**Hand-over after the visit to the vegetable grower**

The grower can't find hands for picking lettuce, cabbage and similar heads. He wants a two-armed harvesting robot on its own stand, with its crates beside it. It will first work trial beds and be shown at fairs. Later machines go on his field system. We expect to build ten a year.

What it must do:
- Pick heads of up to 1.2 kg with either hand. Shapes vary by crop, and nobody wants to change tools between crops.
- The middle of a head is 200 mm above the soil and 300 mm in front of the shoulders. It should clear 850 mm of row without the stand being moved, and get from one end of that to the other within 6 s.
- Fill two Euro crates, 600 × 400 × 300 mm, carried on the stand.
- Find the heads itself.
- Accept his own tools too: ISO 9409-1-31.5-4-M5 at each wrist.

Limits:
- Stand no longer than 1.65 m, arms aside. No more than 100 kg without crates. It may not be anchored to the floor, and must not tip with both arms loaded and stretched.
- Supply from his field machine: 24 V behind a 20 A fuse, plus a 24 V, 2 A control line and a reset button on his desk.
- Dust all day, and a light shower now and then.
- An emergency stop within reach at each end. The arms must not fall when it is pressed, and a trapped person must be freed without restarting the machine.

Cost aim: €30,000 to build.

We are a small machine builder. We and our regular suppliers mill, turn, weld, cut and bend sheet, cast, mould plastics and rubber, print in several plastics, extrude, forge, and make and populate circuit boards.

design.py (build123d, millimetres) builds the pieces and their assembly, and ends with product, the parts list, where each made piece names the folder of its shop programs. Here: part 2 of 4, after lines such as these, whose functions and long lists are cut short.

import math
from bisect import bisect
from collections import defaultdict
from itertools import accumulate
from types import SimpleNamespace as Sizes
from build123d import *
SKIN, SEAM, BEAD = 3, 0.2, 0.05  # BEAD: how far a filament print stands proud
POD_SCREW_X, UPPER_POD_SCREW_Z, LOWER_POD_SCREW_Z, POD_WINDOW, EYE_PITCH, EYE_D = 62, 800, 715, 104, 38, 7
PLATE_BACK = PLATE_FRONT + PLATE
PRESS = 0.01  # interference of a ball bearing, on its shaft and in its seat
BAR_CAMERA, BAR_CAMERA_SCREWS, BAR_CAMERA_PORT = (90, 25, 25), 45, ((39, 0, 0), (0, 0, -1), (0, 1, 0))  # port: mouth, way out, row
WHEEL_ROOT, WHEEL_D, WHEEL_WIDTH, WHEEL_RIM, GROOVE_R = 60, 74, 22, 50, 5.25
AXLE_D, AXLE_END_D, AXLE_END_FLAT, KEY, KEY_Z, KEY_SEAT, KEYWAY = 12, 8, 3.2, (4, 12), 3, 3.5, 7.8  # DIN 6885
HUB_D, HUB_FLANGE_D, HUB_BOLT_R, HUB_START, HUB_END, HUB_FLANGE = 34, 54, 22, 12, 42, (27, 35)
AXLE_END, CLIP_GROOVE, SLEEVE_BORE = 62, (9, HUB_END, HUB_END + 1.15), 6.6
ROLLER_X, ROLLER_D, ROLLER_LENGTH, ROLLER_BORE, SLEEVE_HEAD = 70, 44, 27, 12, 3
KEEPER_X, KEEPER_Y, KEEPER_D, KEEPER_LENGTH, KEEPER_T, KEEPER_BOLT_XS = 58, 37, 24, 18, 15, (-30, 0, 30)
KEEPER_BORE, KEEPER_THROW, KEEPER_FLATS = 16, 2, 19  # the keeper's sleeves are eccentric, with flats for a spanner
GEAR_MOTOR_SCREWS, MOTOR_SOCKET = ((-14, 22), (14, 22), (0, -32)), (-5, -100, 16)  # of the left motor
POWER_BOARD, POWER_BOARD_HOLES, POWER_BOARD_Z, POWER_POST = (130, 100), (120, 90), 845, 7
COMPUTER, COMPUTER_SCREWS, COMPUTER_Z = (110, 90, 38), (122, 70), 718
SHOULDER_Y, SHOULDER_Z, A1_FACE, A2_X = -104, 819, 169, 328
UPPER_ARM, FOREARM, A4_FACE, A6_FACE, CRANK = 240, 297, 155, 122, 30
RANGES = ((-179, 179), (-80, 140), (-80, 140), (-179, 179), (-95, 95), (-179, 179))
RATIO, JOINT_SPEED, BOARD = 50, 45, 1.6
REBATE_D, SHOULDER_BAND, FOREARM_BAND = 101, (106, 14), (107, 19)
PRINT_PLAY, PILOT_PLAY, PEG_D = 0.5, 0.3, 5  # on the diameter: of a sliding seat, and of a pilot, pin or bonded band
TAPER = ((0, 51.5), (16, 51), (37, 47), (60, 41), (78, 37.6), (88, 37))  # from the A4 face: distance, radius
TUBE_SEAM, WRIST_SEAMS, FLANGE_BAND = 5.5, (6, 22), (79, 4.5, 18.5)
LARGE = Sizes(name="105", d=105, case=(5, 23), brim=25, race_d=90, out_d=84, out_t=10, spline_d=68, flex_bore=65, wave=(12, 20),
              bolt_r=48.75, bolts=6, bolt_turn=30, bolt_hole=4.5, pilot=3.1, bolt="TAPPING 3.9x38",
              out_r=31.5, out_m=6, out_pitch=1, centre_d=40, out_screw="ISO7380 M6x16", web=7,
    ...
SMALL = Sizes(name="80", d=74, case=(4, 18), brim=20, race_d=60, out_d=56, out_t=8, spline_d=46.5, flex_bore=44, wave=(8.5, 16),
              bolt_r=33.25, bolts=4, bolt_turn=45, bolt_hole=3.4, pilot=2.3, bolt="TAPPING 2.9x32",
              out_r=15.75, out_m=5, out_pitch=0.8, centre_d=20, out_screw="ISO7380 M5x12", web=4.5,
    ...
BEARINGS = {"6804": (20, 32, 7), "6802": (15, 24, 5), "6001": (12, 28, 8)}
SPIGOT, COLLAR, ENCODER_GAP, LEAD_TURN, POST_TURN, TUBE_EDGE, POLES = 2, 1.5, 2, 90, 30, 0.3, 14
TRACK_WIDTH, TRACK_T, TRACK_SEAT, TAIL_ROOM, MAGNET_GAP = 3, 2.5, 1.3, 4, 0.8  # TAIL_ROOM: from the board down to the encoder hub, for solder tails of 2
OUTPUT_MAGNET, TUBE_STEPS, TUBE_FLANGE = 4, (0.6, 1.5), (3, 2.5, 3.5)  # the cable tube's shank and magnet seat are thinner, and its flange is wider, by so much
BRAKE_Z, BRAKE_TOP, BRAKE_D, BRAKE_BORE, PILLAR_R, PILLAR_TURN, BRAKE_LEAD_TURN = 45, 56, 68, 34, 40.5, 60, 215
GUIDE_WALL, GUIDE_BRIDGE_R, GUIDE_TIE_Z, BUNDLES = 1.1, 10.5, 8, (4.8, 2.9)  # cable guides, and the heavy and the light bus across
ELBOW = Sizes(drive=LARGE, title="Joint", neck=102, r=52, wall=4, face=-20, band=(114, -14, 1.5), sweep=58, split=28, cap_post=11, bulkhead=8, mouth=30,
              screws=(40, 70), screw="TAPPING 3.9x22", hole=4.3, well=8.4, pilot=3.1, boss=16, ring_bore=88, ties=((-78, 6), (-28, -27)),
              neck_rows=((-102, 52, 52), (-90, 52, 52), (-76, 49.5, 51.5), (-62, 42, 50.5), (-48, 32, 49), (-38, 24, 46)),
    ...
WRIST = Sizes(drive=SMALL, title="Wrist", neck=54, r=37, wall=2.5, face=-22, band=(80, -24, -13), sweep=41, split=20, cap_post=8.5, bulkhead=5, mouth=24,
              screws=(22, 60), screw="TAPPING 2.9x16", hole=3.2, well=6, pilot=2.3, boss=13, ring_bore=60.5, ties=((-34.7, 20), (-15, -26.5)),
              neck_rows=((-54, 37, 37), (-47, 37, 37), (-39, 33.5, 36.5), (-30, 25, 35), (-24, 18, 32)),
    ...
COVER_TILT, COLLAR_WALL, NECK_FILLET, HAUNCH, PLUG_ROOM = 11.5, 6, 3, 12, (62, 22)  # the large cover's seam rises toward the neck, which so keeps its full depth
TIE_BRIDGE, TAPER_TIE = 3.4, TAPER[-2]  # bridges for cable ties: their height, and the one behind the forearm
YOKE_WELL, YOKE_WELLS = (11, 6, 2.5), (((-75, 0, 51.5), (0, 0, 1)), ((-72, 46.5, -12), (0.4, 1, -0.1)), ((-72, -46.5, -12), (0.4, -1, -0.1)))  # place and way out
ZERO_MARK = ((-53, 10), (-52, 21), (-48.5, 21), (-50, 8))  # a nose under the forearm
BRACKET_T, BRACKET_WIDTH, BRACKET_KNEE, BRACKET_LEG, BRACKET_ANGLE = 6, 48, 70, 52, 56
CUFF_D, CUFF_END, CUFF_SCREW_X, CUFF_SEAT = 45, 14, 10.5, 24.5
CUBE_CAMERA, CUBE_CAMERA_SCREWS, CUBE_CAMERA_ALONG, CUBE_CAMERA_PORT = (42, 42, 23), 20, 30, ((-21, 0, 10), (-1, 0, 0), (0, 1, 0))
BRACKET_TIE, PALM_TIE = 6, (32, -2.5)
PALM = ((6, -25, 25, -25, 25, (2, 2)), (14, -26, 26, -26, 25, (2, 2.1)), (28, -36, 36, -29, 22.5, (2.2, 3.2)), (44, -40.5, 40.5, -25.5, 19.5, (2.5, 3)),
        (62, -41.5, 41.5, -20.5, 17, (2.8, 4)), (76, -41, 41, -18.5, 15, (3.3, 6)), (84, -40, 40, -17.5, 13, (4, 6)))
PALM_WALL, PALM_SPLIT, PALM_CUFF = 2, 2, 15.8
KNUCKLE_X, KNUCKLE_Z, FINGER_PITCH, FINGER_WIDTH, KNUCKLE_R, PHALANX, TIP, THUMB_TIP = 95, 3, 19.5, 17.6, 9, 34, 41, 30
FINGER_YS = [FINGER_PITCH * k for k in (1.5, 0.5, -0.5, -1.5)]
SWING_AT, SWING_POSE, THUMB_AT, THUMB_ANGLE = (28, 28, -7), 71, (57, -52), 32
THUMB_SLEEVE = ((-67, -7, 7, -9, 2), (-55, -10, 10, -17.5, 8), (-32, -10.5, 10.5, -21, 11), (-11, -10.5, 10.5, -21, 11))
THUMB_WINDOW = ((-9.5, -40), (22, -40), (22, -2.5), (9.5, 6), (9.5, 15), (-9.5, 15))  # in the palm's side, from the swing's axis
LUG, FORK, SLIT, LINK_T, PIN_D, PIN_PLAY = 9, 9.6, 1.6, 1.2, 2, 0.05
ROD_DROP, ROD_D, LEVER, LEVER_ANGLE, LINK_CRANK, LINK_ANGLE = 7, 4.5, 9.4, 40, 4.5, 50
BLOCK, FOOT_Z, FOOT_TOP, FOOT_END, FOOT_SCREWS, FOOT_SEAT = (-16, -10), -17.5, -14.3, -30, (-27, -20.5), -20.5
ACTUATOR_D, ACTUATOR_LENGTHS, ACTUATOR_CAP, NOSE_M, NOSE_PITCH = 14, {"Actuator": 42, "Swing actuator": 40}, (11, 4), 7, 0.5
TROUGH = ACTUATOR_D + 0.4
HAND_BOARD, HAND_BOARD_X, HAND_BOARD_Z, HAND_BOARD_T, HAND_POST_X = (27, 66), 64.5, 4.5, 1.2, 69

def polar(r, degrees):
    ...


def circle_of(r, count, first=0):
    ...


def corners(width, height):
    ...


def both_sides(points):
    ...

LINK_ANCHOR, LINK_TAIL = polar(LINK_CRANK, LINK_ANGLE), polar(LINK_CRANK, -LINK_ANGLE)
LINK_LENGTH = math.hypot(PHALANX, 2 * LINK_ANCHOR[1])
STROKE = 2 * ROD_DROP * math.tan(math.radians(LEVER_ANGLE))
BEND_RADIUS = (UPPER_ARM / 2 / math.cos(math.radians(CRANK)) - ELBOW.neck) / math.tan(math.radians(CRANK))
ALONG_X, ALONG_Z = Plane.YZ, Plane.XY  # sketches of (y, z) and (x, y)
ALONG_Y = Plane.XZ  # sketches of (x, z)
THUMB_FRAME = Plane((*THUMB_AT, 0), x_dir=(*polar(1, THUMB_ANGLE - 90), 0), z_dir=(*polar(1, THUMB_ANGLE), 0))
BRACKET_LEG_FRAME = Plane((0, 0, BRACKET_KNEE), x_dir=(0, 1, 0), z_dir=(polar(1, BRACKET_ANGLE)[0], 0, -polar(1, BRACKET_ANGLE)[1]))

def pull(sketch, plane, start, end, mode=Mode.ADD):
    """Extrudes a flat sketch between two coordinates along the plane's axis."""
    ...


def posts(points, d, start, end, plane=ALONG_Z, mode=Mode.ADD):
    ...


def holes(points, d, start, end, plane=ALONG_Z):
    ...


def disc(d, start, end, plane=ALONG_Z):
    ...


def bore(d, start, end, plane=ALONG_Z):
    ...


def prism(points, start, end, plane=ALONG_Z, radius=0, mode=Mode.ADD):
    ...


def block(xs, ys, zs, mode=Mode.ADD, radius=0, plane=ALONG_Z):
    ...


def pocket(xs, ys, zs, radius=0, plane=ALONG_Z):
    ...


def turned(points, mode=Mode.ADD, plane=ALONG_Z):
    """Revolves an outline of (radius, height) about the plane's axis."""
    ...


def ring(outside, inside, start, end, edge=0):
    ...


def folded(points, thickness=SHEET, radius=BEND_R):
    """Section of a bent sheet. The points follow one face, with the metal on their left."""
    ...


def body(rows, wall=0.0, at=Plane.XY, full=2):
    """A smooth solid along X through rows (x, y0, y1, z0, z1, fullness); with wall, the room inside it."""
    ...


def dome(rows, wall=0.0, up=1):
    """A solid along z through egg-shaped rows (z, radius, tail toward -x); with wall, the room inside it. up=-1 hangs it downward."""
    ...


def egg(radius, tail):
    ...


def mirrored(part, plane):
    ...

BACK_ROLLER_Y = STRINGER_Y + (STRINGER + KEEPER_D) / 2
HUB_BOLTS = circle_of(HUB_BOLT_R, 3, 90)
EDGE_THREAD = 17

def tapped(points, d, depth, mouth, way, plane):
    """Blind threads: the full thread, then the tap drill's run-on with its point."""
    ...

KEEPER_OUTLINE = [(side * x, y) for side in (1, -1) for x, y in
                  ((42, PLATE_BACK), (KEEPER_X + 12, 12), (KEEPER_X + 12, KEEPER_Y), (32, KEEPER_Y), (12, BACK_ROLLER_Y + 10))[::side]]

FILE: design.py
def make_keeper():
    """Reaches under the wall. Two rollers under the ledge hold the wheels on the rail, and one behind the stringer holds the belly in."""
    with BuildPart() as keeper:
        prism(KEEPER_OUTLINE, -KEEPER_T / 2, KEEPER_T / 2, radius=6)
        tapped([(x, 0) for x in KEEPER_BOLT_XS], 6, EDGE_THREAD, PLATE_BACK, 1, ALONG_Y)
        tapped(both_sides([(KEEPER_X - KEEPER_THROW, 0)]), 6, EDGE_THREAD, KEEPER_Y, -1, ALONG_Y)
        holes([(KEEPER_THROW, BACK_ROLLER_Y)], 6, -KEEPER_T, KEEPER_T)
    return keeper.part


# Wheel units: z runs forward from the rail.
HUB_OUTSIDE = [(HUB_D / 2 - 0.5, HUB_START), (HUB_D / 2, HUB_START + 0.5), (HUB_D / 2, HUB_FLANGE[0]), (HUB_FLANGE_D / 2, HUB_FLANGE[0]), (HUB_FLANGE_D / 2, HUB_FLANGE[1]),
               (HUB_D / 2 - 0.02, HUB_FLANGE[1]), (HUB_D / 2 - 0.02, HUB_END - 0.5), (HUB_D / 2 - 0.52, HUB_END)]
AXLE_R = (AXLE_D + PRESS) / 2
AXLE_OUTLINE = [(8.5, -7), (9, -6.5), (9, -5), (AXLE_R, -5), (AXLE_R, CLIP_GROOVE[1]), *((CLIP_GROOVE[0] / 2, z) for z in CLIP_GROOVE[1:]), (AXLE_R, CLIP_GROOVE[2]),
                (AXLE_R, HUB_END + 2.3), (AXLE_R - 0.4, HUB_END + 2.7), (AXLE_END_D / 2 - 0.02, HUB_END + 2.7), (AXLE_END_D / 2 - 0.02, AXLE_END - 0.5), (AXLE_END_D / 2 - 0.52, AXLE_END)]
AXLE_FLAT = (HUB_END + 5, AXLE_END)
WHEEL_OUTSIDE = [(WHEEL_RIM / 2 - 0.55, -WHEEL_WIDTH / 2), (WHEEL_RIM / 2 - 0.05, 0.5 - WHEEL_WIDTH / 2), (WHEEL_RIM / 2 - 0.05, WHEEL_WIDTH / 2), (8.5, WHEEL_WIDTH / 2), (8.5, HUB_START)]
WHEEL_INSIDE = [(9.5, -WHEEL_WIDTH / 2), (9.5, -5), (AXLE_D / 2 + 0.32, -5), (AXLE_D / 2 + 0.02, -4.7), (AXLE_D / 2 + 0.02, HUB_START)]


def seats(bearing, start, end):
    """Inside of a hub with a bearing seat at each end, from the end down to the start."""
    _, outside, width = BEARINGS[bearing]
    r = (outside - PRESS) / 2
    return [(r + 0.3, end), (r, end - 0.3), (r, end - width), (r - 1, end - width), (r - 1, start + width), (r, start + width), (r, start + 0.3), (r + 0.3, start)]


def make_wheel_hub():
    with BuildPart() as hub:
        turned(HUB_OUTSIDE + seats("6001", HUB_START, HUB_END))
        holes(HUB_BOLTS, 4, *HUB_FLANGE)
    return hub.part


def make_key():
    with BuildPart() as key:
        with BuildSketch(Plane.YZ.offset(KEY_SEAT)):
            with Locations((0, KEY_Z)):
                SlotOverall(KEY[1], KEY[0], rotation=90)
        extrude(amount=KEY[0])
    return key.part


def make_wheel_axle():
    with BuildPart() as axle:
        turned([(0, AXLE_OUTLINE[0][1]), *AXLE_OUTLINE, (0, AXLE_END)])
        pocket((AXLE_END_FLAT, AXLE_D), (-AXLE_D, AXLE_D), AXLE_FLAT)
        add(make_key(), mode=Mode.SUBTRACT)
    return axle.part


def make_wheel():
    with BuildPart() as wheel:
        turned(WHEEL_OUTSIDE + WHEEL_INSIDE[::-1])
        pocket((0, KEYWAY), (-KEY[0] / 2, KEY[0] / 2), (-WHEEL_WIDTH, WHEEL_WIDTH))
    return wheel.part


def make_tyre():
    """Hard polyurethane. Its groove fits the rail, and its straight flanks reach past the rail's middle, so that a side load doesn't lift it."""
    with BuildPart() as tyre:
        ring(WHEEL_D, WHEEL_RIM, -WHEEL_WIDTH / 2, WHEEL_WIDTH / 2)
        with BuildSketch(Plane.XZ):
            SlotCenterPoint((WHEEL_D / 2, 0), (WHEEL_ROOT / 2 + GROOVE_R, 0), 2 * GROOVE_R)
        revolve(axis=Axis.Z, mode=Mode.SUBTRACT)
    return tyre.part


# Rollers and their sleeves: z runs from the face that they are screwed to.
def roller_outline(d, length):
    return [(d / 2 - 1, 0.3), (d / 2, 1.3), (d / 2, length - 1), (d / 2 - 1, length)]


def sleeve_outline(d, length):
    return [(d / 2 - 0.35, 0), (d / 2 - 0.05, 0.3), (d / 2 - 0.05, length), (d / 2 + SLEEVE_HEAD, length), (d / 2 + SLEEVE_HEAD, length + SLEEVE_HEAD)]


def make_roller(d, inside, length):
    outline = roller_outline(d, length)
    with BuildPart() as roller:
        turned([(inside / 2, outline[0][1]), *outline, (inside / 2, length)])
    return roller.part


def make_sleeve(d, length, throw=0):
    with BuildPart() as sleeve:
        turned([(0, 0), *sleeve_outline(d, length), (0, length + SLEEVE_HEAD)])
        holes([(throw, 0)], SLEEVE_BORE, 0, length + SLEEVE_HEAD)
        if throw:
            for side in (1, -1):
                pocket((-d, d), sorted((side * KEEPER_FLATS / 2, side * d)), (length, length + SLEEVE_HEAD))
    return sleeve.part


def make_gear_motor(side):
    """Sold left- and right-handed: the can lies toward the middle of the torso."""
    x, y, z = side * MOTOR_SOCKET[0], *MOTOR_SOCKET[1:]
    with BuildPart() as motor:
        block((-20, 20), (-38, 27), (0, 24), radius=6)
        posts([(x, z)], 30, y, -38, ALONG_Y)
        bore(14.2, 0, 20)
        holes(GEAR_MOTOR_SCREWS, 4.5, 0, 24)
        pocket((x - 9, x + 9), (y, y + 5), (z - 3, z + 3))
    return motor.part


def make_gear_motor_output():
    with BuildPart() as shaft:
        ring(14, AXLE_END_D, 0.5, 19.8)
        block((AXLE_END_FLAT + 0.03, 5), (-3, 3), (3, 19.8))
    return shaft.part


USB_PORTS = [(x, -25) for x in (-36, -12, 12, 36)]


def make_computer():
    width, height, depth = COMPUTER
    with BuildPart() as computer:
        block((-width / 2 - 12, width / 2 + 12), (-height / 2, height / 2), (0, 2), radius=3)
        block((-width / 2, width / 2), (-height / 2, height / 2), (2, depth), radius=4)
        holes(corners(*COMPUTER_SCREWS), 4.5, 0, 2)
        with BuildSketch(Plane.XY.offset(depth)):
            with Locations((0, 15)), GridLocations(8, 0, 12, 1):
                Rectangle(4, 50)
            with Locations(*USB_PORTS):
                SlotOverall(9, 3.4)
        extrude(amount=-7, mode=Mode.SUBTRACT)
        pocket((-10.3, 10.3), (height / 2 - 5, height / 2), (22, 28))
    return computer.part


def camera(size, radius, screws, eyes, port):
    with BuildPart() as unit:
        with BuildSketch():
            RectangleRounded(size[0], size[1], radius)
        extrude(amount=size[2])
        fillet(unit.edges().group_by(Axis.Z)[-1], 2)
        holes(both_sides([(screws / 2, 0)]), 3, 0, 5)
        holes([(x, 0) for x in eyes], EYE_D, size[2] - 1, size[2])
        with BuildSketch(Plane(port[0], port[2], port[1])):
            SlotOverall(9, 3.4)  # USB-C
        extrude(amount=-7, mode=Mode.SUBTRACT)
    return unit.part


def make_chest_camera():
    return camera(BAR_CAMERA, 10, BAR_CAMERA_SCREWS, (-EYE_PITCH, 0, EYE_PITCH), BAR_CAMERA_PORT)


def make_wrist_camera():
    return camera(CUBE_CAMERA, 8, CUBE_CAMERA_SCREWS, (-9, 9), CUBE_CAMERA_PORT)


# ================================================================ joint drives
def case_bolts(d):
    return circle_of(d.bolt_r, d.bolts, d.bolt_turn)


def output_bolts(d):
    return circle_of(d.out_r, 4, 45)


def board_posts(d):
    return circle_of(d.post_r, 3, POST_TURN)


def carrier_posts(d):
    return circle_of(PILLAR_R, 3, PILLAR_TURN) if d is LARGE else board_posts(d)


def make_gear_case(d):
    with BuildPart() as case:
        ring(d.d, d.race_d, *d.case, edge=0.4)
        holes(case_bolts(d), d.bolt_hole, *d.case)
    return case.part


def make_slewing_ring(d):
    """The gear's output bearing: its rib runs in a groove of the output ring."""
    r, middle = d.out_d / 2 + 0.04, sum(d.case) / 2 - 1
    with BuildPart() as race:
        turned([(r, d.case[0] + 0.5), (d.race_d / 2, d.case[0] + 0.5), (d.race_d / 2, d.case[1] - 2), (r, d.case[1] - 2), (r, middle + 2), (r - 2, middle), (r, middle - 2)])
    return race.part


def make_gear_output(d):
    r, middle, top = d.out_d / 2, sum(d.case) / 2 - 1, d.case[1] - 1
    with BuildPart() as output:
        turned([(d.centre_d / 2 + 0.4, 0), (r - 0.5, 0), (r, 0.5), (r, middle - 2), (r - 2, middle), (r, middle + 2), (r, top), (d.spline_d / 2, top),
                (d.spline_d / 2, d.out_t), (d.tube_d / 2, d.out_t), (d.tube_d / 2, 2.5), (d.centre_d / 2, 2.5), (d.centre_d / 2, 0.4)])
        bore(d.tube_d + TUBE_FLANGE[0] + 0.5, *TUBE_FLANGE[1:])
        holes(output_bolts(d), d.out_m, 0, d.out_t)
        holes([(0, d.out_r)], d.out_m, 0, 5)
    return output.part


def make_flexspline(d):
    with BuildPart() as hat:
        turned([(d.flex_bore / 2, d.wave[0]), (d.spline_d / 2 - 0.2, d.wave[0]), (d.spline_d / 2 - 0.2, d.case[1]), (d.d / 2, d.case[1]), (d.d / 2, d.brim), (d.flex_bore / 2, d.brim)])
        holes(case_bolts(d), d.bolt_hole, d.case[1], d.brim)
    return hat.part


def keyed_bore(d, start, end):
    """A bore that takes the rotor shaft by its flat."""
    with BuildSketch() as hole:
        Circle(d.shaft_d / 2 + 0.02)
        split(bisect_by=Plane.YZ.offset(d.flat + 0.02), keep=Keep.BOTTOM)
    pull(hole.sketch, ALONG_Z, start, end, Mode.SUBTRACT)


def make_wave_generator(d):
    with BuildPart() as cam:
        with BuildSketch(Plane.XY.offset(d.wave[0])):
            Ellipse(d.flex_bore / 2 - 0.1, d.flex_bore / 2 - 1.3)
        extrude(amount=d.wave[1] - d.wave[0])
        disc(d.collar_d, d.wave[1], d.brim - SPIGOT)  # bears on the lower bearing
        keyed_bore(d, 0, d.brim)
        bore(d.shaft_d + 0.4, d.brim - SPIGOT - 0.8, d.brim)
    return cam.part


def carrier_outline(d):
    pilot, hub, low = d.flex_bore / 2 - 0.03, d.hub_d / 2 - 0.02, d.brim - SPIGOT
    return [(pilot - 0.5, low), (pilot, low + 0.5), (pilot, d.brim), (d.d / 2, d.brim), (d.d / 2, d.seat - 0.4), (d.d / 2 - 0.4, d.seat),
            (hub + 1.5, d.seat), (hub + 1.5, d.seat + 3), (hub, d.seat + 3), (hub, d.hub_top - 0.4), (hub - 0.4, d.hub_top)]


def make_motor_carrier(d):
    """Closes the gear, carries the stator on its hub and both shaft bearings in it."""
    with BuildPart() as carrier:
        turned(carrier_outline(d) + seats(d.bearing, d.brim - SPIGOT, d.hub_top))
        holes(case_bolts(d), d.bolt_hole, d.brim, d.seat)
        holes(carrier_posts(d), d.post_m, d.brim, d.seat)
    return carrier.part


def shaft_outline(d):
    """The large shaft ends in a step for the encoder hub; on the small one that hub lies on the rotor."""
    r, top = (d.shaft_d + PRESS) / 2, d.board_z - ENCODER_GAP - OUTPUT_MAGNET - MAGNET_GAP
    end = d.end_d / 2 if d is LARGE else r
    return [(r - 0.3, d.wave[0]), (r, d.wave[0] + 0.3), (r, d.hub_top), (d.collar_d / 2, d.hub_top), (d.collar_d / 2, d.hub_top + COLLAR), (r, d.hub_top + COLLAR),
            *[(r, d.end_z), (end, d.end_z)] * (d is LARGE), (end, top - 0.3), (end - 0.3, top)]


def shaft_flats(d):
    """From and to of the flats that drive the wave generator and the brake's disc."""
    return [(d.wave[0], d.brim - SPIGOT - 0.5)] + [(BRAKE_Z + 1, shaft_outline(d)[-1][1])] * (d is LARGE)


def make_rotor_shaft(d):
    outline = shaft_outline(d)
    with BuildPart() as shaft:
        turned([(d.shaft_bore / 2, outline[0][1]), *outline, (d.shaft_bore / 2, outline[-1][1])])
        for span in shaft_flats(d):
            pocket((d.flat, d.shaft_d), (-d.shaft_d, d.shaft_d), span)
    return shaft.part


def tube_outline(d):
    (wider, low, seat), top = TUBE_FLANGE, d.board_z - ENCODER_GAP
    flange, fit, shank, end = ((d.tube_d + more) / 2 for more in (wider, -0.04, -TUBE_STEPS[0], -TUBE_STEPS[1]))
    return [(flange, low), (flange, seat), (fit, seat), (fit, d.out_t), (shank, d.out_t + 1), (shank, top - OUTPUT_MAGNET), (end, top - OUTPUT_MAGNET), (end, top - TUBE_EDGE), (end - 0.15, top)]


def tube_inside(d):
    r, low, top = d.tube_bore / 2, TUBE_FLANGE[1], d.board_z - ENCODER_GAP
    return [(r + TUBE_EDGE, low), (r, low + TUBE_EDGE), (r, top - TUBE_EDGE), (r + TUBE_EDGE, top)]


def make_cable_tube(d):
    """Bonded into the output up to its flange: it shields the cable from the shaft, and carries the joint's magnet on a shoulder under the board."""
    with BuildPart() as tube:
        turned(tube_outline(d) + tube_inside(d)[::-1])
    return tube.part


def make_stator(d):
    low, high, root, tip = d.seat + 3, d.hub_top - 1, d.hub_d / 2 + 1.8, d.stator_d / 2
    with BuildPart() as stator:
        with BuildSketch(Plane.XY.offset(low)):
            Circle(root)
            with PolarLocations(tip / 2, 12):
                Rectangle(tip + 1, root / 4)
            Circle(tip, mode=Mode.INTERSECT)
        extrude(amount=high - low)
        with BuildSketch(Plane.XY.offset(low - 1.5)):  # coils
            with PolarLocations((root + tip) / 2 - 0.3, 12):
                Rectangle(tip - root - 1.2, root * 0.48)
        extrude(amount=high - low + 3)
        block((-3, 3), (tip - 2, d.lead_r + 1.5), (d.seat + 0.5, d.seat + 2))  # terminal tongue
        bore(d.hub_d, 0, d.hub_top + 2)
    return stator.part


def make_rotor(d):
    low, roof, gap = d.seat + 3, d.hub_top + COLLAR, d.stator_d / 2 + 0.4
    magnet = (d.bell_d / 2 - gap) / 2
    with BuildPart() as bell:
        turned([(d.shaft_d / 2 + 0.02, roof), (gap + magnet, roof), (gap + magnet, low), (d.bell_d / 2, low), (d.bell_d / 2, d.bell_top - 1), (d.bell_d / 2 - 1, d.bell_top), (d.shaft_d / 2 + 0.02, d.bell_top)])
        with BuildSketch(Plane.XY.offset(low)):
            with PolarLocations(gap + magnet * 0.55, POLES):
                Rectangle(magnet * 1.1, gap / 3)
        extrude(amount=d.hub_top - 1 - low)
        holes(circle_of((d.shaft_d + d.bell_d) / 4, 6), d.bell_d / 8, roof, d.bell_top)
    return bell.part


def make_brake():
    with BuildPart() as brake:
        with BuildSketch(Plane.XY.offset(BRAKE_Z)):
            with PolarLocations(PILLAR_R - 5, 3, PILLAR_TURN):
                SlotCenterToCenter(10, 6.4)
        extrude(amount=2)
        ring(BRAKE_D, BRAKE_BORE, BRAKE_Z, BRAKE_TOP)
        bore(54, BRAKE_Z + 1.9, BRAKE_Z + 4.1)
        holes(carrier_posts(LARGE), 3.4, BRAKE_Z, BRAKE_TOP)
        holes(board_posts(LARGE), 3, BRAKE_TOP - 5, BRAKE_TOP)
    return brake.part


def make_brake_disc():
    with BuildPart() as lining:
        disc(52, BRAKE_Z + 2, BRAKE_Z + 4)
        keyed_bore(LARGE, BRAKE_Z, BRAKE_TOP)
    return lining.part


def encoder_hub_outline(d):
    neck, rim, seat, top = d.shaft_d / 2 + 3.5, d.track_r + TRACK_WIDTH / 2, d.board_z - ENCODER_GAP - TRACK_T, d.board_z - TAIL_ROOM
    pilot = rim - TRACK_WIDTH - 0.05
    return [(neck, d.end_z), (neck, seat - TRACK_SEAT), (rim, seat - TRACK_SEAT), (rim, seat), (pilot, seat), (pilot, top)]


def encoder_hub_inside(d):
    r, recess, floor = d.end_d / 2 + 0.02, d.shaft_d / 2 + 2, shaft_outline(d)[-1][1]
    return [(r, d.end_z), (r, floor), (recess, floor), (recess, d.board_z - TAIL_ROOM)]


def make_encoder_hub(d):
    """Bonded on the rotor shaft against a shoulder. It is of aluminium, so that it leaves the field of the joint's magnet in its recess alone."""
    with BuildPart() as hub:
        turned(encoder_hub_outline(d) + encoder_hub_inside(d)[::-1])
    return hub.part


def make_motor_encoder_ring(d):
    """A track of poles on its face, as many as the motor has; over its rim their field turns in the plane of the board.
    It runs outside the sockets' solder tails, and where the joint's magnet gives under 10 mT."""
    top = d.board_z - ENCODER_GAP
    with BuildPart() as magnet:
        ring(2 * d.track_r + TRACK_WIDTH, 2 * d.track_r - TRACK_WIDTH, top - TRACK_T, top)
    return magnet.part


def make_output_encoder_ring(d):
    """Magnetised across its diameter. With rotor and brake in place, the chip over its rim gets 48 to 56 mT all round."""
    with BuildPart() as magnet:
        ring(d.shaft_d + 2, d.tube_d - TUBE_STEPS[1] + 0.04, d.board_z - ENCODER_GAP - OUTPUT_MAGNET, d.board_z - ENCODER_GAP)
    return magnet.part


def guide_bore(d):
    return d.tube_bore - PILOT_PLAY - 2 * GUIDE_WALL


def make_cable_guide(d):
    """A bell-mouthed bush, bonded in the board's hole. The bus is tied to its bridge or tongue, so that no twist reaches the plug,
    and its narrow bore keeps the wires off the board's edge and the turning tube."""
    r, spigot = guide_bore(d) / 2, (d.tube_bore - PILOT_PLAY) / 2
    high = TIE_BRIDGE if d is LARGE else 2
    with BuildPart() as guide:
        with BuildSketch(Plane.XZ) as outline:
            Polygon((r, -BOARD), (spigot, -BOARD), (spigot, 0), (r + high + 1, 0), (r + high + 1, high), (r, high), align=None)
            fillet(outline.vertices().sort_by_distance((r, high, 0))[0], high)
        revolve(axis=Axis.Z)
        if d is LARGE:
            block((r + high, GUIDE_BRIDGE_R + 2.8), (-2, 2), (0, high))
            pocket((GUIDE_BRIDGE_R - 1.4, GUIDE_BRIDGE_R + 1.4), (-3, 3), (0, 1.8))
        else:
            block((-r - 2.2, -r), (-2, 2), (0.3, GUIDE_TIE_Z + 2))
            block((-r - 2.2, -r), (-3, 3), (GUIDE_TIE_Z + 2, GUIDE_TIE_Z + 3.5))
    return guide.part


LEAD_NOTCH, SOCKET_PEGS, SOCKET_PEG_D = 10, (3.67, 5), 1.7  # Molex Nano-Fit
BUS_TURN, BOARD_EAR = 300, (43, 17)  # the socket for the shaft's side stands back on an ear, which leaves room for the tie
BUS_SOCKETS = ((polar(24, 180), 180), (polar(34.7, BUS_TURN), BUS_TURN - 180))  # middle, and the way the mouth looks

def make_drive_board(d):
    with BuildPart() as board:
        with BuildSketch() as outline:
            Circle(d.board_d / 2)
            if d is SMALL:
                with Locations(polar(d.board_d / 2, LEAD_TURN)):
                    Circle(LEAD_NOTCH / 2, mode=Mode.SUBTRACT)
            else:
                RectangleRounded(*BOARD_EAR, 3, BUS_TURN, align=(Align.MIN, Align.CENTER))
                fillet(outline.vertices().sort_by_distance((*polar(d.board_d / 2, BUS_TURN), 0))[:2], 2)
                for (x, y), turn in BUS_SOCKETS:
                    with Locations(Pos(x, y) * Rot(0, 0, turn) * Pos(SOCKET_PEGS[0], 0)), GridLocations(0, 2 * SOCKET_PEGS[1], 1, 2):
                        Circle(SOCKET_PEG_D / 2, mode=Mode.SUBTRACT)
            Circle(d.tube_bore / 2, mode=Mode.SUBTRACT)
            with Locations(*board_posts(d)):
                Circle(d.post_m / 2 + 0.1, mode=Mode.SUBTRACT)
        extrude(amount=BOARD)
    return board.part


def flat_board(size, points, d, thickness):
    with BuildPart() as board:
        with BuildSketch():
            Rectangle(*size)
            with Locations(*points):
                Circle(d / 2, mode=Mode.SUBTRACT)
        extrude(amount=thickness)
    return board.part


HAND_BOARD_HOLES = [(HAND_POST_X - HAND_BOARD_X, side * FINGER_PITCH) for side in (1, -1)]


def make_hand_board():
    return flat_board(HAND_BOARD, HAND_BOARD_HOLES, 2.7, HAND_BOARD_T)


def make_power_board():
    return flat_board(POWER_BOARD, corners(*POWER_BOARD_HOLES), 3.2, BOARD)


# ================================================================ arm shells
def output_seat(d, plane):
    """Pilot, dowel peg, bolt holes and cable hole for a gear's output face; the plane's z points into the gear."""
    r = (d.centre_d - PILOT_PLAY) / 2
    turned([(0, 0), (r, 0), (r, SPIGOT - 0.5), (r - 0.5, SPIGOT), (0, SPIGOT)], plane=plane)
    posts([(0, d.out_r)], d.out_m - PILOT_PLAY, 0, 4, plane)
    holes(output_bolts(d), d.out_m * 1.1, -d.web, 0, plane)
    turned([(0, SPIGOT), (d.tube_bore / 2, SPIGOT), (d.tube_bore / 2, 0), (d.tube_bore / 2 + d.web * 0.8, -d.web), (0, -d.web)], Mode.SUBTRACT, plane)


def neck(j, wall=0.0):
    return body([(x, -half, half, -high, high) for x, half, high in j.neck_rows], wall)


def neck_room(j):
    with BuildPart() as room:
        add(neck(j, j.wall))
        split(bisect_by=Plane.YZ.offset(j.bulkhead - j.neck))
        holes(corners(*j.screws), j.well + 3, -j.neck, 0, ALONG_X)
    return room.part


def tie_bridge(x, z, up=1, plane=ALONG_Y):
    prism([(x + u, z + up * v) for u, v in ((-4, -1), (-2.4, -1), (-2.4, 1.8), (2.4, 1.8), (2.4, -1), (4, -1), (4, TIE_BRIDGE), (-4, TIE_BRIDGE))][::up], -2, 2, plane)


def neck_face(j):
    """The neck's end: screw holes, two peg holes and the cable's mouth."""
    inner = j.bulkhead - j.neck
    bore(2 * j.mouth, -j.neck, inner, ALONG_X)
    pocket((-j.neck, inner), (-7, 7), (j.wall + 1.5 - j.r, 0))
    holes(corners(*j.screws), j.hole, -j.neck, inner, ALONG_X)
    holes(both_sides([(j.r - 7, 0)]), PEG_D + PRINT_PLAY, -j.neck, 3 - j.neck, ALONG_X)


def tube_face(j, plane, depth=None):
    """A tube's end that takes a neck: a ring with pilot holes and two locating pegs. The plane's z points into the tube."""
    holes(corners(*j.screws), j.pilot, 0, j.boss, plane)
    posts(both_sides([(j.r - 7, 0)]), PEG_D, -2.5, 0, plane)
    pocket((-7, 7), (j.wall + 1.5 - j.r, 0), (0, depth or j.boss), plane=plane)


def tail_relief(j, row, start, end, wall=0):
    """Room for the other half's tail at both ends of the joint's range."""
    for side in (1, -1):
        pull(Rot(0, 0, side * (179 - RANGES[1][1] + CRANK)) * egg(j.barrel[0][1] + wall, row[2] + 0.5 + wall), ALONG_Z, start, end, Mode.SUBTRACT)


def cover_screws(j):
    return circle_of(j.cover_r, j.cover_screws, j.cover_turn)


def cap_screws(j):
    return [polar(j.cap_r, turn) for turn in j.cap_turns]


COVER_SEAM = Plane((ELBOW.cover[0][1], 0, ELBOW.split + 0.5), x_dir=(0, 1, 0), z_dir=(polar(1, COVER_TILT)[1], 0, polar(1, COVER_TILT)[0]))


def sweep_room(j):
    """Where the yoke turns under the housing; the large joint's neck has a round root there."""
    with BuildSketch(Plane.XZ) as outline:
        Polygon((0, -j.r - 1), (j.sweep, -j.r - 1), (j.sweep, j.barrel[0][0] + 0.5), (0, j.barrel[0][0] + 0.5), align=None)
        if j is ELBOW:
            fillet(outline.vertices().sort_by_distance((j.sweep, 0, 0))[0], NECK_FILLET)
    revolve(outline.sketch, Axis.Z, mode=Mode.SUBTRACT)


def make_housing(j):
    """Motor side of a bend joint. The drive comes in from below, against the inner ring."""
    d, skirt, case_r = j.drive, j.barrel[0][0], (j.drive.d + PRINT_PLAY) / 2
    seat, (_, lid_pilot, _, _) = j.face + d.seat, j.lid
    with BuildPart() as room:
        add(neck_room(j))
        bore(2 * (j.sweep + j.wall - 0.5), -j.r - 1, skirt + j.wall)
        bore(d.d + 5, skirt, seat + 3)
        holes(case_bolts(d), 3 * d.pilot, seat, seat + 17)
        if j is WRIST:
            bore(d.d + 5, j.split - 2.5, j.split + 0.5)
        else:
            tail_relief(j, j.cap[0], -j.r - 1, j.dish[-1][0] + 3, 3)
    with BuildPart() as stub:
        add(neck(j))
        sweep_room(j)
        if j is WRIST:
            bore(2 * j.cover[0][1] + 0.6, j.split, j.r + 1)
        else:
            tail_relief(j, j.cap[0], -j.r - 1, j.dish[-1][0])
    with BuildPart() as housing:
        add(dome(j.barrel))
        if j is ELBOW:
            add(dome(j.cover))
        add(stub.part)
        add(room.part, mode=Mode.SUBTRACT)
        turned([(0, skirt), (case_r + 0.5, skirt), (case_r, skirt + 0.5), (case_r, seat), (j.ring_bore / 2, seat), (j.ring_bore / 2, j.split), (0, j.split)], Mode.SUBTRACT)
        if j is ELBOW:
            split(bisect_by=COVER_SEAM, keep=Keep.BOTTOM)
            bore(2 * (j.cover[0][1] - COLLAR_WALL), j.split - 1, j.r + 5)
            pocket((-PLUG_ROOM[0], 0), (-PLUG_ROOM[1] / 2, PLUG_ROOM[1] / 2), (j.split + 1, j.r + 5), 6)
            with BuildSketch(Plane.XY.offset(j.split - 3)):
                with PolarLocations(j.cover_r + 2, j.cover_screws, j.cover_turn):
                    SlotCenterToCenter(4, 9)
            extrude(amount=8)
            posts(cover_screws(j), 8.5, j.split, j.cover_seat)
        holes(cover_screws(j), lid_pilot, j.cover_seat - 12, j.cover_seat)
        holes(case_bolts(d), d.pilot, seat, seat + 15)
        holes(corners(*j.screws), j.well, j.bulkhead - j.neck, -j.mouth, ALONG_X)
        neck_face(j)
        x, z = j.ties[0]
        if j is ELBOW:
            block((x - 4, x + 4), (4.5 - j.r, j.r - 4.5), (z - 2.5, z))  # cross rib
        tie_bridge(x, z)
    return housing.part


def make_yoke(j):
    """Output side of a bend joint: a dish on the gear's flange, and a neck that swings round the housing. A solid heel and a deep pad round the four screws join them."""
    d, floor, rim = j.drive, j.dish[0][0], j.dish[-1][0]
    with BuildPart() as room:
        add(neck_room(j))
        bore(2 * (j.sweep + j.wall + 0.5), -j.r - 1, j.r + 1)
        for side in (1, -1):  # solid haunches beside the cable
            pocket((-j.neck, 0), sorted((side * j.screws[0] / 2, side * j.r)), (-j.r, rim + HAUNCH))
        if j is ELBOW:
            tail_relief(j, j.cover[0], j.barrel[0][0] - 3, j.r + 1, 3)
    with BuildPart() as stub:
        add(neck(j))
        bore(2 * j.sweep, rim - 0.3, j.r + 1)
        if j is ELBOW:
            tail_relief(j, j.cover[0], j.barrel[0][0], j.r + 1)
        add(dome(j.cap, SEAM, -1))
        pocket((-j.heel, j.sweep), (-j.sweep, j.sweep), (-j.neck, floor))
    with BuildPart() as pad:  # under the cap
        add(dome(j.cap, LID_WALL + PRINT_PLAY, -1))
        prism([(-j.heel - 1, floor + 1), (-j.heel - 1, 3 - j.cap[-1][0]), (-j.heel / 2, 3 - j.cap[-1][0]), (d.out_r + d.out_m, floor - j.cap_post / 2), (d.out_r + d.out_m, floor + 1)],
              -j.r - 5, j.r + 5, ALONG_Y, mode=Mode.INTERSECT)
        holes(output_bolts(d), 2.3 * d.out_m, -j.neck, 0)
        holes(cap_screws(j), j.lid[2] + 4, -j.neck, floor - j.cap_post + PRINT_PLAY)
        pocket((-d.out_r - 7, d.tube_bore), (-0.85 * j.tunnel[0], 0.85 * j.tunnel[0]), (-j.neck, 0), 3)  # cable way
    with BuildPart() as yoke:
        add(dome(j.dish))
        add(stub.part)
        add(pad.part)
        add(room.part, mode=Mode.SUBTRACT)
        if rim > j.face:
            bore(d.d + 1.5, j.face, rim)
        else:
            disc(d.d - 2, rim - 1, j.face)
        output_seat(d, Plane.XY.offset(j.face))
        posts(cap_screws(j), j.lid[2], floor - j.cap_post, floor)
        holes(cap_screws(j), j.lid[1], floor - j.cap_post, j.face - 1)
        holes(corners(*j.screws), j.well, j.bulkhead - j.neck, d.out_r + d.out_m + 1, ALONG_X)
        pocket((-j.tunnel[0] / 2, j.tunnel[0] / 2), (floor - j.tunnel[1], floor - 0.5), (j.bulkhead - j.neck, -d.out_r), 2, ALONG_X)
        neck_face(j)
        tie_bridge(*j.ties[1], -1)
        if j is ELBOW:
            mouth = -j.sweep - j.wall - 1
            prism([(mouth, floor + 3), (mouth, floor - 1), (mouth + 8, floor - 1)], 2 - j.tunnel[0] / 2, j.tunnel[0] / 2 - 2, ALONG_Y, mode=Mode.SUBTRACT)  # the tunnel flares
            # three oblong wells round the neck; they are blind
            with BuildSketch(*[Plane(at, Vector(out).cross(Vector(1, 0, 0)), out) for at, out in YOKE_WELLS]):
                SlotOverall(*YOKE_WELL[:2], rotation=90)
            extrude(amount=YOKE_WELL[2], both=True, mode=Mode.SUBTRACT)
    return yoke.part


LID_FLOOR, LID_WALL = 2, 2.5


def lid(j, rows, points, seat, up):
    """A domed lid whose screws lie in wells."""
    hole, _, well, _ = j.lid
    with BuildPart() as room:
        add(dome(rows, LID_WALL, up))
        holes(points, well + 3, up * seat, up * 70)
    with BuildPart() as shell:
        add(dome(rows, up=up))
        add(room.part, mode=Mode.SUBTRACT)
        holes(points, well, up * (seat + LID_FLOOR), up * 70)
        holes(points, hole, up * seat, up * 70)
    return shell.part


def make_joint_cover():
    with BuildPart() as cover:
        add(lid(ELBOW, ELBOW.cover, cover_screws(ELBOW), ELBOW.cover_seat, 1))
        split(bisect_by=COVER_SEAM)
    return cover.part


def make_wrist_cover():
    """Closed against rain, but for its two screw wells and the cable's notch into the neck."""
    j = WRIST
    with BuildPart() as cover:
        add(lid(j, j.cover, cover_screws(j), j.cover_seat, 1))
        bore(j.ring_bore - 0.5, j.split, j.split + 6)
        pocket((-j.sweep, -j.mouth), (-8, 8), (j.split, j.split + 11))  # cable notch
    return cover.part


def make_yoke_cap(j):
    with BuildPart() as cap:
        add(lid(j, j.cap, cap_screws(j), j.cap[0][0] + j.cap_post, -1))
        split(bisect_by=Plane.YZ.offset(PRINT_PLAY - j.heel))
    return cap.part


def band(outside, seat, start, end):
    with BuildPart() as hoop:
        ring(outside, seat + PILOT_PLAY, start, end, edge=0.6)
    return hoop.part


def make_joint_band(j):
    return band(j.band[0], j.drive.d, *j.band[1:])


def make_shoulder_band():
    return band(SHOULDER_BAND[0], REBATE_D, 1, 1 + SHOULDER_BAND[1])


def make_forearm_band():
    return band(FOREARM_BAND[0], REBATE_D, FOREARM_TUBE - FOREARM_BAND[1], FOREARM_TUBE)


def make_flange_band():
    return band(FLANGE_BAND[0], SMALL.d, *FLANGE_BAND[1:])


# Straight tubes: z runs along the arm, away from the shoulder.
FOREARM_TUBE = A4_FACE - ELBOW.neck - 1
BACKWARD = Plane((0, 0, 0), x_dir=(-1, 0, 0), z_dir=(0, 0, -1))


def make_shoulder_tube():
    j, length, step = ELBOW, A2_X - ELBOW.neck - A1_FACE, 1 + SHOULDER_BAND[1]
    with BuildPart() as tube:
        turned([(0, 0), (REBATE_D / 2 - 0.6, 0), (REBATE_D / 2, 0.6), (REBATE_D / 2, step), (j.r, step), (j.r, length - 7), (j.r - 0.5, length - 6.5), (j.r, length - 6),
                (j.r, length - 0.6), (j.r - 0.6, length), (j.r - 5, length), (j.r - 5, LARGE.web), (0, LARGE.web)])
        with BuildSketch(Plane.XY.offset(LARGE.web)):  # ribs that end in the screw bosses and pegs
            for x, y in corners(*j.screws):
                with Locations(Pos(x * 1.05, y * 1.05) * Rot(0, 0, math.degrees(math.atan2(y, x)))):
                    SlotCenterToCenter(5, 9)
            with Locations(*both_sides([(j.r - 7, 0)])):
                Circle(4.5)
        extrude(amount=length - LARGE.web)
        output_seat(LARGE, BACKWARD)
        tube_face(j, BACKWARD.offset(-length))
    return tube.part


def make_bent_tube():
    """Middle of the upper arm, about the centre of its bend."""
    j = ELBOW
    faces = [Plane((*polar(BEND_RADIUS, side * CRANK), 0), x_dir=(*polar(side, side * CRANK), 0), z_dir=(*polar(1, side * (CRANK - 90)), 0)) for side in (-1, 1)]
    with BuildPart() as tube:
        with BuildSketch(faces[0]):
            Circle(j.r)
            Circle(j.r - j.wall, mode=Mode.SUBTRACT)
            for x, y in corners(*j.screws):
                with Locations(Pos(x * 1.04, y * 1.04)):
                    Circle(8.5)
            with Locations(*both_sides([(j.r - 7, 0)])):
                Circle(4.5)
        revolve(axis=Axis.Z, revolution_arc=2 * CRANK)
        tie_bridge(0, -j.r, -1, ALONG_X.offset(BEND_RADIUS))
        for face in faces:
            turned([(j.r - 0.6, 0), (j.r + 0.4, 1), (j.r + 0.4, 0)], Mode.SUBTRACT, face)
            seam = Rot(0, 0, -math.copysign(math.degrees(TUBE_SEAM / BEND_RADIUS), face.origin.Y)) * face.location
            turned([(j.r + 0.6, -1), (j.r - 0.5, 0), (j.r + 0.6, 1)], Mode.SUBTRACT, Plane(seam))
            tube_face(j, face, depth=1)
    return tube.part


def make_forearm_tube():
    j, length, seat = ELBOW, FOREARM_TUBE, A4_FACE - ELBOW.neck - SMALL.seat
    step, case_r = length - FOREARM_BAND[1], (SMALL.d + PRINT_PLAY) / 2
    with BuildPart() as tube:
        turned([(36, 0), (j.r - 0.6, 0), (j.r, 0.6), (j.r, 5), (j.r - 0.5, 5.5), (j.r, 6), (j.r, step), (REBATE_D / 2, step), (REBATE_D / 2, length - 0.6), (REBATE_D / 2 - 0.6, length),
                (j.r - 5, length), (j.r - 5, seat + 4), (case_r + 0.5, seat + 4), (case_r, seat + 3.5), (case_r, seat),
                (WRIST.ring_bore / 2, seat), (WRIST.ring_bore / 2, seat - 15), (36, seat - 20)])
        holes(case_bolts(SMALL), SMALL.pilot, seat - 14.5, seat)
        tube_face(j, Plane.XY, depth=8)
    return tube.part


def make_forearm_taper():
    j, length = WRIST, TAPER[-1][0]
    with BuildPart() as taper:
        with BuildSketch(Plane.XZ):
            with BuildLine():
                outside = Spline(*[(r, z) for z, r in TAPER], tangents=((0, 1), (0, 1)))
                inside = Spline(*[(r - 3.5, max(z, SMALL.web)) for z, r in TAPER[:4]])
                Polyline(outside @ 1, (j.mouth, length), (j.mouth, length - j.boss - 2), inside @ 1)
                Polyline(outside @ 0, (0, 0), (0, SMALL.web), inside @ 0)
            make_face()
        revolve(axis=Axis.Z)
        with BuildSketch(Plane.XY.offset(SMALL.web)):  # ribs
            with PolarLocations(37, 8, 22.5):
                Rectangle(23, 2.5)
        extrude(amount=14)
        for r, z in ((TAPER[0][1], 3), (j.r, length - 3)):  # seams
            turned([(r + 0.6, z - 1), (r - 0.5, z), (r + 0.6, z + 1)], Mode.SUBTRACT)
        with BuildSketch(Plane((*polar(43, 150), 47), x_dir=(*polar(1, 240), 0), z_dir=(*polar(1, 150), 0.26))):  # oval dimple
            Ellipse(5, 9)
        extrude(amount=5, mode=Mode.SUBTRACT)
        prism(ZERO_MARK, -2, 2, ALONG_Y)
        tie_bridge(*TAPER_TIE, plane=Plane((0, 0, 0), x_dir=(0, 0, 1), z_dir=(1, 0, 0)))
        output_seat(SMALL, BACKWARD)
        tube_face(j, BACKWARD.offset(-length), depth=26)
    return taper.part


def make_wrist_tube():
    j, length = WRIST, A6_FACE - WRIST.neck - SMALL.seat
    seams = [point for z in WRIST_SEAMS for point in ((j.r, z - 0.5), (j.r - 0.5, z), (j.r, z + 0.5))]
    with BuildPart() as tube:
        turned([(26.5, 0), (j.r - 0.6, 0), (j.r, 0.6), *seams, (j.r, length), (j.ring_bore / 2, length), (j.ring_bore / 2, j.boss + 3), (26.5, j.boss - 1)])
        holes(case_bolts(SMALL), SMALL.pilot, length - 14.5, length)
        tube_face(j, Plane.XY, depth=18)
    return tube.part


# ================================================================ hands
CUFF_SCREWS = [Plane((CUFF_SCREW_X, *polar(CUFF_SEAT, a)), x_dir=(1, 0, 0), z_dir=(0, *polar(1, a))) for a in (5, 175, 270)]
WRIST_CAMERA = BRACKET_LEG_FRAME.location * Pos(0, CUBE_CAMERA_ALONG, BRACKET_T)
HAND_POSTS = [(HAND_POST_X, side * FINGER_PITCH) for side in (1, -1)]
FLANGE_SEAT = Plane((0, 0, 0), x_dir=(0, -1, 0), z_dir=(-1, 0, 0))


def make_wrist_bracket():
    """Hand adapter on the ISO 9409-1-31.5-4-M5 flange, with the camera's arm over the back of the hand."""
    end = (polar(BRACKET_LEG, BRACKET_ANGLE)[1], BRACKET_KNEE + polar(BRACKET_LEG, BRACKET_ANGLE)[0])
    with BuildPart() as bracket:
        pull(folded((end, (0, BRACKET_KNEE), (0, 0)), BRACKET_T, 3), ALONG_Y, -BRACKET_WIDTH / 2, BRACKET_WIDTH / 2)
        turned([(0, 0), (26, 0), (26, BRACKET_T), (CUFF_D / 2, BRACKET_T), (CUFF_D / 2, CUFF_END - 0.5), (CUFF_D / 2 - 0.5, CUFF_END), (0, CUFF_END)], plane=ALONG_X)
        output_seat(SMALL, FLANGE_SEAT)
        holes(output_bolts(SMALL), 10.2, SMALL.web, CUFF_END, ALONG_X)
        bore(17, SMALL.web, CUFF_END, ALONG_X)
        holes(both_sides([(BRACKET_WIDTH / 2 - 4.5, BRACKET_TIE)]), 4, -1, BRACKET_T + 1, BRACKET_LEG_FRAME)
        for seat in CUFF_SCREWS:
            bore(1.75, -11, 0, seat)
        holes(both_sides([(CUBE_CAMERA_SCREWS / 2, CUBE_CAMERA_ALONG)]), 3.4, -1, BRACKET_T + 1, BRACKET_LEG_FRAME)
        holes(both_sides([(CUBE_CAMERA_SCREWS / 2, CUBE_CAMERA_ALONG)]), 6.5, -1, 2, BRACKET_LEG_FRAME)
    return bracket.part


def palm_room():
    with BuildPart() as room:
        add(body(PALM, PALM_WALL))
        block((CUFF_END + 0.5, PALM[-1][0] - PALM_WALL), (-50, 50), (-50, 50), Mode.INTERSECT)
    return room.part


def make_palm_right():
    """The hand's frame: solid from the cuff to the knuckles, with a trough for each finger's actuator and a tunnel for that of the thumb's swing."""
    x, y, z = SWING_AT
    feet = [(KNUCKLE_X + u, v) for v in FINGER_YS for u in FOOT_SCREWS]
    thumb_feet = [(x, y + u) for u in FOOT_SCREWS]
    nose, swing_nose = KNUCKLE_X + BLOCK[0], y + BLOCK[0]
    tail, swing_tail = nose - ACTUATOR_LENGTHS["Actuator"] - PRINT_PLAY, swing_nose - ACTUATOR_LENGTHS["Swing actuator"] - PRINT_PLAY
    with BuildPart() as palm:
        add(body(PALM))
        pocket((PALM_CUFF, KNUCKLE_X), (-50, 50), (PALM_SPLIT, 50))
        posts(HAND_POSTS, 5, PALM_SPLIT, HAND_BOARD_Z)
        bore(CUFF_D + PRINT_PLAY, 0, CUFF_END + 0.3, ALONG_X)
        with BuildSketch(ALONG_X.offset(tail)):
            with Locations(*[(v, KNUCKLE_Z) for v in FINGER_YS]):
                SlotCenterToCenter(2 * ROD_DROP, TROUGH, rotation=90)
        extrude(amount=nose + 0.3 - tail, mode=Mode.SUBTRACT)
        for v in FINGER_YS:
            pocket((KNUCKLE_X + FOOT_END - 0.2, KNUCKLE_X), (v - FORK / 2, v + FORK / 2), (KNUCKLE_Z + FOOT_Z, PALM_SPLIT))
        holes([(x, z - ROD_DROP)], TROUGH, swing_tail + ACTUATOR_CAP[1], y, ALONG_Y)
        holes([(x, z - ROD_DROP)], ACTUATOR_CAP[0] + 0.4, swing_tail, y, ALONG_Y)
        pocket((x - FORK / 2, x + FORK / 2), (y + FOOT_END - 0.2, y), (z + FOOT_Z, z - ROD_DROP))
        pocket((x - FORK / 2, x + FORK / 2), (swing_nose - 0.3, y), (z - ROD_DROP, z + 3.5))
        prism([(x + u, z + v) for u, v in THUMB_WINDOW], FINGER_PITCH - 1, 60, ALONG_Y, 3, Mode.SUBTRACT)
        pocket((tail, tail + 8), (FINGER_PITCH - 6, FINGER_PITCH + 6), (z - 2, PALM_SPLIT))  # way up for the thumb's lead
        pocket((x - 3.5, x + 3.5), (swing_tail, swing_tail + 7), (z - ROD_DROP, PALM_SPLIT), 1.5)  # and for the swing's
        pocket((-7, 7), (PALM_TIE[1], 9), (CUFF_END, tail + 7), 2, ALONG_X)  # way for the bus
        tie_bridge(*PALM_TIE)
        for points, seat in ((feet, KNUCKLE_Z + FOOT_SEAT), (thumb_feet, z + FOOT_SEAT)):
            holes(points, 2.9, seat, seat + 5)
            holes(points, 5.5, -50, seat)
        holes(HAND_POSTS, 2.5, -50, HAND_BOARD_Z)
        holes(HAND_POSTS, 4.6, -50, HAND_SCREW_Z)
        for u, v in HAND_POSTS:
            pocket((u - 2.4, u + 2.4), (v - 5, v + 5), (KNUCKLE_Z - ROD_DROP - 4, HAND_SCREW_Z))
        for seat in CUFF_SCREWS:
            bore(2.5, -4, 0, seat)
            bore(4.8, 0, 4, seat)
    return palm.part


HAND_SCREW_Z = -1


def make_hand_back_right():
    with BuildPart() as room:
        add(palm_room())
        holes(HAND_POSTS, 5, HAND_BOARD_Z + HAND_BOARD_T, 50)
    with BuildPart() as back:
        add(body(PALM))
        add(room.part, mode=Mode.SUBTRACT)
        block((PALM_CUFF + SEAM, KNUCKLE_X), (-50, 50), (PALM_SPLIT, 50), Mode.INTERSECT)
        for v in FINGER_YS:
            pocket((KNUCKLE_X + BLOCK[0] - 0.5, KNUCKLE_X), (v - FORK / 2, v + FORK / 2), (PALM_SPLIT, KNUCKLE_Z + 3.3))
        holes(HAND_POSTS, 1.75, HAND_BOARD_Z, HAND_SCREW_Z + 14)
    return back.part


def make_palm_left():
    return mirrored(make_palm_right(), Plane.XZ)


def make_hand_back_left():
    return mirrored(make_hand_back_right(), Plane.XZ)


ROD_GUIDE = ROD_D / 2 + 0.05 - ROD_DROP
# x, z and corner radius
BASE_OUTLINE = ((FOOT_END, FOOT_Z, 0), (BLOCK[1], FOOT_Z, 0), (BLOCK[1], ROD_GUIDE, 1.6), (5, ROD_GUIDE, 1), (6.4, 5.7, 2.4), (0, 5.7, 3), (-4, 3, 2), (BLOCK[0], 3, 0),
                (BLOCK[0], FOOT_TOP, 1.6), (FOOT_END, FOOT_TOP, 0))
BASE_SLIT_X = -1.5


def make_finger_base():
    """Knuckle lug, actuator mount and foot in one. The greased rod slides under the lug, which takes the lever's side thrust in a grip."""
    with BuildPart() as base:
        with BuildSketch(Plane.XZ) as side:
            Polygon(*[p[:2] for p in BASE_OUTLINE], align=None)
            for x, z, radius in BASE_OUTLINE:
                if radius:
                    fillet(side.vertices().sort_by_distance((x, z, 0))[0], radius)
        extrude(amount=LUG / 2, both=True)
        pocket((BASE_SLIT_X, 10), (-SLIT / 2, SLIT / 2), (-5, 10))
        holes([(0, 0), LINK_ANCHOR], PIN_D, -LUG, LUG, ALONG_Y)
        holes([(0, -ROD_DROP)], NOSE_M, BLOCK[0], BLOCK[1] + 2, ALONG_X)
        holes([(x, 0) for x in FOOT_SCREWS], 2.5, FOOT_Z, FOOT_TOP)
    return base.part


def lever_cheeks(hub_r):
    """Two cheeks round the knuckle pin, each with a slotted lever for the actuator's cross pin."""
    with BuildSketch() as cheek:
        Circle(hub_r)
        SlotCenterPoint(polar(LEVER / 2, LEVER_ANGLE - 90), (0, 0), 5.4)
    pull(cheek.sketch, ALONG_Y, -FINGER_WIDTH / 2 + 0.3, FINGER_WIDTH / 2 - 0.3)


def lever_slots():
    with BuildSketch() as slot:
        Circle((PIN_D + PIN_PLAY) / 2)
        SlotCenterPoint(polar((LEVER + ROD_DROP) / 2 - 0.1, LEVER_ANGLE - 90), polar(LEVER, LEVER_ANGLE - 90), PIN_D + PILOT_PLAY)
    pull(slot.sketch, ALONG_Y, -FINGER_WIDTH / 2 - 0.5, FINGER_WIDTH / 2 + 0.5, Mode.SUBTRACT)


def make_phalanx():
    """First segment of a finger or thumb: a shell round the link."""
    half = FINGER_WIDTH / 2
    with BuildPart() as finger:
        with BuildSketch(Plane.XZ):
            Circle(KNUCKLE_R)
            with Locations((PHALANX, 0)):
                Circle(7.5)
            Polygon((0, -KNUCKLE_R), (PHALANX, -7.5), (PHALANX, 7.5), (0, KNUCKLE_R), align=None)
        extrude(amount=half, both=True)
        add(body([(-10, -half, half, -9.2, 9.2), (PHALANX + 8, 0.3 - half, half - 0.3, -7.1, 7.1)], full=3.6), mode=Mode.INTERSECT)
        lever_cheeks(4)
        with BuildSketch(Plane.XZ):
            Circle(7.3)
            Polygon((-12, 6.5), (-6, 3.6), (0, 5.8), (PHALANX - 1, 5.8), (PHALANX - 1, 10), (PHALANX + 10, 10), (PHALANX + 10, -14), (-12, -14), align=None)
        extrude(amount=FORK / 2, both=True, mode=Mode.SUBTRACT)
        lever_slots()
        holes([(PHALANX, 0)], PIN_D + PIN_PLAY, -half, half, ALONG_Y)
    return finger.part


PAD, PAD_T, PAD_Z = (15, 9), 1.5, -4.8


def pad_x(length):
    return length - 12


def fingertip(length):
    rows = [(8, -8.3, 8.3, -7, 7.3), (length - 12, -7.8, 7.8, -6.5, 6), (length - 5, -6.5, 6.5, -5.6, 4.4), (length - 1.5, -4.2, 4.2, -3.8, 2.6), (length, -1.5, 1.5, -1.4, 1)]
    with BuildPart() as tip:
        with BuildSketch(Plane.XZ):
            Circle(5.4)
            with Locations(LINK_TAIL):
                Circle(2.5)
            Polygon((0, 0), (LINK_TAIL[0], LINK_TAIL[1] - 2.4), (9, -5), (9, 5.6), (0, 5.3), align=None)
        extrude(amount=LUG / 2, both=True)
        add(body(rows, full=2.8))
        pocket((-8, 7), (-SLIT / 2, SLIT / 2), (-8, 2.5))
        pocket((pad_x(length) - PAD[0] / 2 - 0.3, length), (-10, 10), (-10, PAD_Z))
        holes([(0, 0), LINK_TAIL], PIN_D, -LUG, LUG, ALONG_Y)
    return tip.part


def make_fingertip():
    return fingertip(TIP)


def make_thumb_tip():
    return fingertip(THUMB_TIP)


def make_finger_pad():
    with BuildPart() as pad:
        with BuildSketch():
            RectangleRounded(*PAD, 3.5)
        extrude(amount=PAD_T)
    return pad.part


LINK_EYE, LINK_WAIST = 4.4, 2.4


def make_finger_link():
    """Crosses from above the knuckle to below the middle joint, and so curls the tip."""
    with BuildPart() as link:
        with BuildSketch():
            Rectangle(LINK_LENGTH, LINK_WAIST, align=(Align.MIN, Align.CENTER))
            with Locations((0, 0), (LINK_LENGTH, 0)):
                Circle(LINK_EYE / 2)
                Circle((PIN_D + PIN_PLAY) / 2, mode=Mode.SUBTRACT)
        extrude(amount=LINK_T)
    return link.part


def make_thumb_sleeve_right():
    """Swings on a finger base in the palm and holds another for the thumb; x points away from the swing's axis."""
    feet, tail = [(x, 0) for x in FOOT_SCREWS], BLOCK[0] - ACTUATOR_LENGTHS["Actuator"] - PRINT_PLAY
    along_actuator = Plane(THUMB_FRAME.from_local_coords((0, 0, -ROD_DROP)), THUMB_FRAME.z_dir, THUMB_FRAME.x_dir)
    with BuildPart() as sleeve:
        add(body(THUMB_SLEEVE, at=THUMB_FRAME, full=4))
        block((0, 26), (0.3 - FINGER_WIDTH / 2, FINGER_WIDTH / 2 - 0.3), (-6, 6))
        lever_cheeks(6)
        pocket((-15, 9.5), (-FORK / 2, FORK / 2), (-15, 15))
        lever_slots()
        pocket((FOOT_END - 0.2, 0), (-FORK / 2, FORK / 2), (FOOT_Z, 8), plane=THUMB_FRAME)
        turned([(0, tail), (ACTUATOR_CAP[0] / 2 + 0.2, tail), (TROUGH / 2, tail + ACTUATOR_CAP[1]), (TROUGH / 2, 0), (0, 0)], Mode.SUBTRACT, along_actuator)
        pocket((tail, tail + 8), (-3.5, 3.5), (FOOT_SEAT, -ROD_DROP), 1.5, THUMB_FRAME)  # way out for the lead
        holes(feet, 2.9, FOOT_SEAT, FOOT_Z, THUMB_FRAME)
        holes(feet, 5.5, FOOT_SEAT - 3, FOOT_SEAT, THUMB_FRAME)
    return sleeve.part


def make_thumb_sleeve_left():
    return mirrored(make_thumb_sleeve_right(), Plane.XZ)


def make_actuator(length):
    """Its 12 mm gear motor lies behind the lead screw, and its sensor and servo board round it. The lead leaves the side of the end cap."""
    r, cap, shoulder = ACTUATOR_D / 2, ACTUATOR_CAP[0] / 2, ACTUATOR_CAP[1] - length
    with BuildPart() as case:
        turned([(0, -length), (cap, -length), (cap, shoulder), (r, shoulder), (r, -0.8), (r - 0.8, 0), (NOSE_M / 2, 0), (NOSE_M / 2, 6), (0, 6)])
        bore(ROD_D + 0.1, -STROKE - 4, 6)
    return case.part


def make_actuator_rod():
    """Its origin is the cross hole."""
    with BuildPart() as rod:
        disc(ROD_D, BLOCK[0] - STROKE / 2 - 4, 2.4)
        bore(PIN_D, -ROD_D, ROD_D, ALONG_Y)
    return rod.part


# ================================================================ standard parts
HEADS = {"ISO4762": {4: (7, 4), 6: (10, 6)}, "ISO7380": {3: (5.7, 1.65), 4: (7.6, 2.2), 5: (9.5, 2.75), 6: (10.5, 3.3), 8: (14, 4.4)},
         "ISO7045": {2.5: (5, 2.1), 3: (5.6, 2.4)}, "TAPPING": {2.2: (4.2, 1.8), 2.9: (5.5, 2.4), 3.5: (6.6, 2.9), 3.9: (7.4, 3.2)}}


def thread_of(name):
    """Diameter and length from a name such as ISO7380 M4x10."""
    return [float(v) for v in name.split()[-1].lstrip("M").split("x")]


def hexagon(flats, start, end, mode=Mode.ADD):
    prism(circle_of(flats / math.sqrt(3), 6, 30), start, end, mode=mode)


def make_screw(name):
    kind, (d, length) = name.split()[0], thread_of(name)
    across, high = HEADS[kind][d]
    crown = {"ISO4762": (0.9, 0.45), "ISO7380": (0.25, 0.33)}.get(kind, (0.55, 0.33))
    point = 0.4 * d if kind == "TAPPING" else 0.12 * d
    with BuildPart() as screw:
        turned([(0, -length), (d / 2 - point, -length), (d / 2, point * (2 if kind == "TAPPING" else 1) - length), (d / 2, 0), (across / 2, 0),
                (across / 2, high * crown[0]), (across * crown[1], high), (0, high)])
        if kind in ("ISO4762", "ISO7380"):
            hexagon({3: 2, 4: 2.5, 5: 3, 6: 4, 8: 5}[d] if kind == "ISO7380" else {4: 3, 6: 5, 12: 10}[d], high * 0.4, high, Mode.SUBTRACT)
        else:
            pocket((-d / 2, d / 2), (-d / 10, d / 10), (high * 0.4, high))
            pocket((-d / 10, d / 10), (-d / 2, d / 2), (high * 0.4, high))
    return screw.part


def make_nut(d, flats, height):
    with BuildPart() as nut:
        hexagon(flats, 0, height)
        bore(d, 0, height)
    return nut.part


def make_nylon_insert_nut():
    with BuildPart() as nut:
        hexagon(13, 0, 6.8)
        turned([(0, 6.8), (6.1, 6.8), (5.2, 9.2), (0, 9.2)])
        bore(8, 0, 9.2)
    return nut.part


STUD = {3: 4, 2.5: 3}


def make_standoff(name):
    d, length = thread_of(name)
    with BuildPart() as standoff:
        hexagon({3: 5, 2.5: 4}[d], 0, length)
        disc(d, -STUD[d], 0)
        bore(d, length - 5.5, length)
    return standoff.part
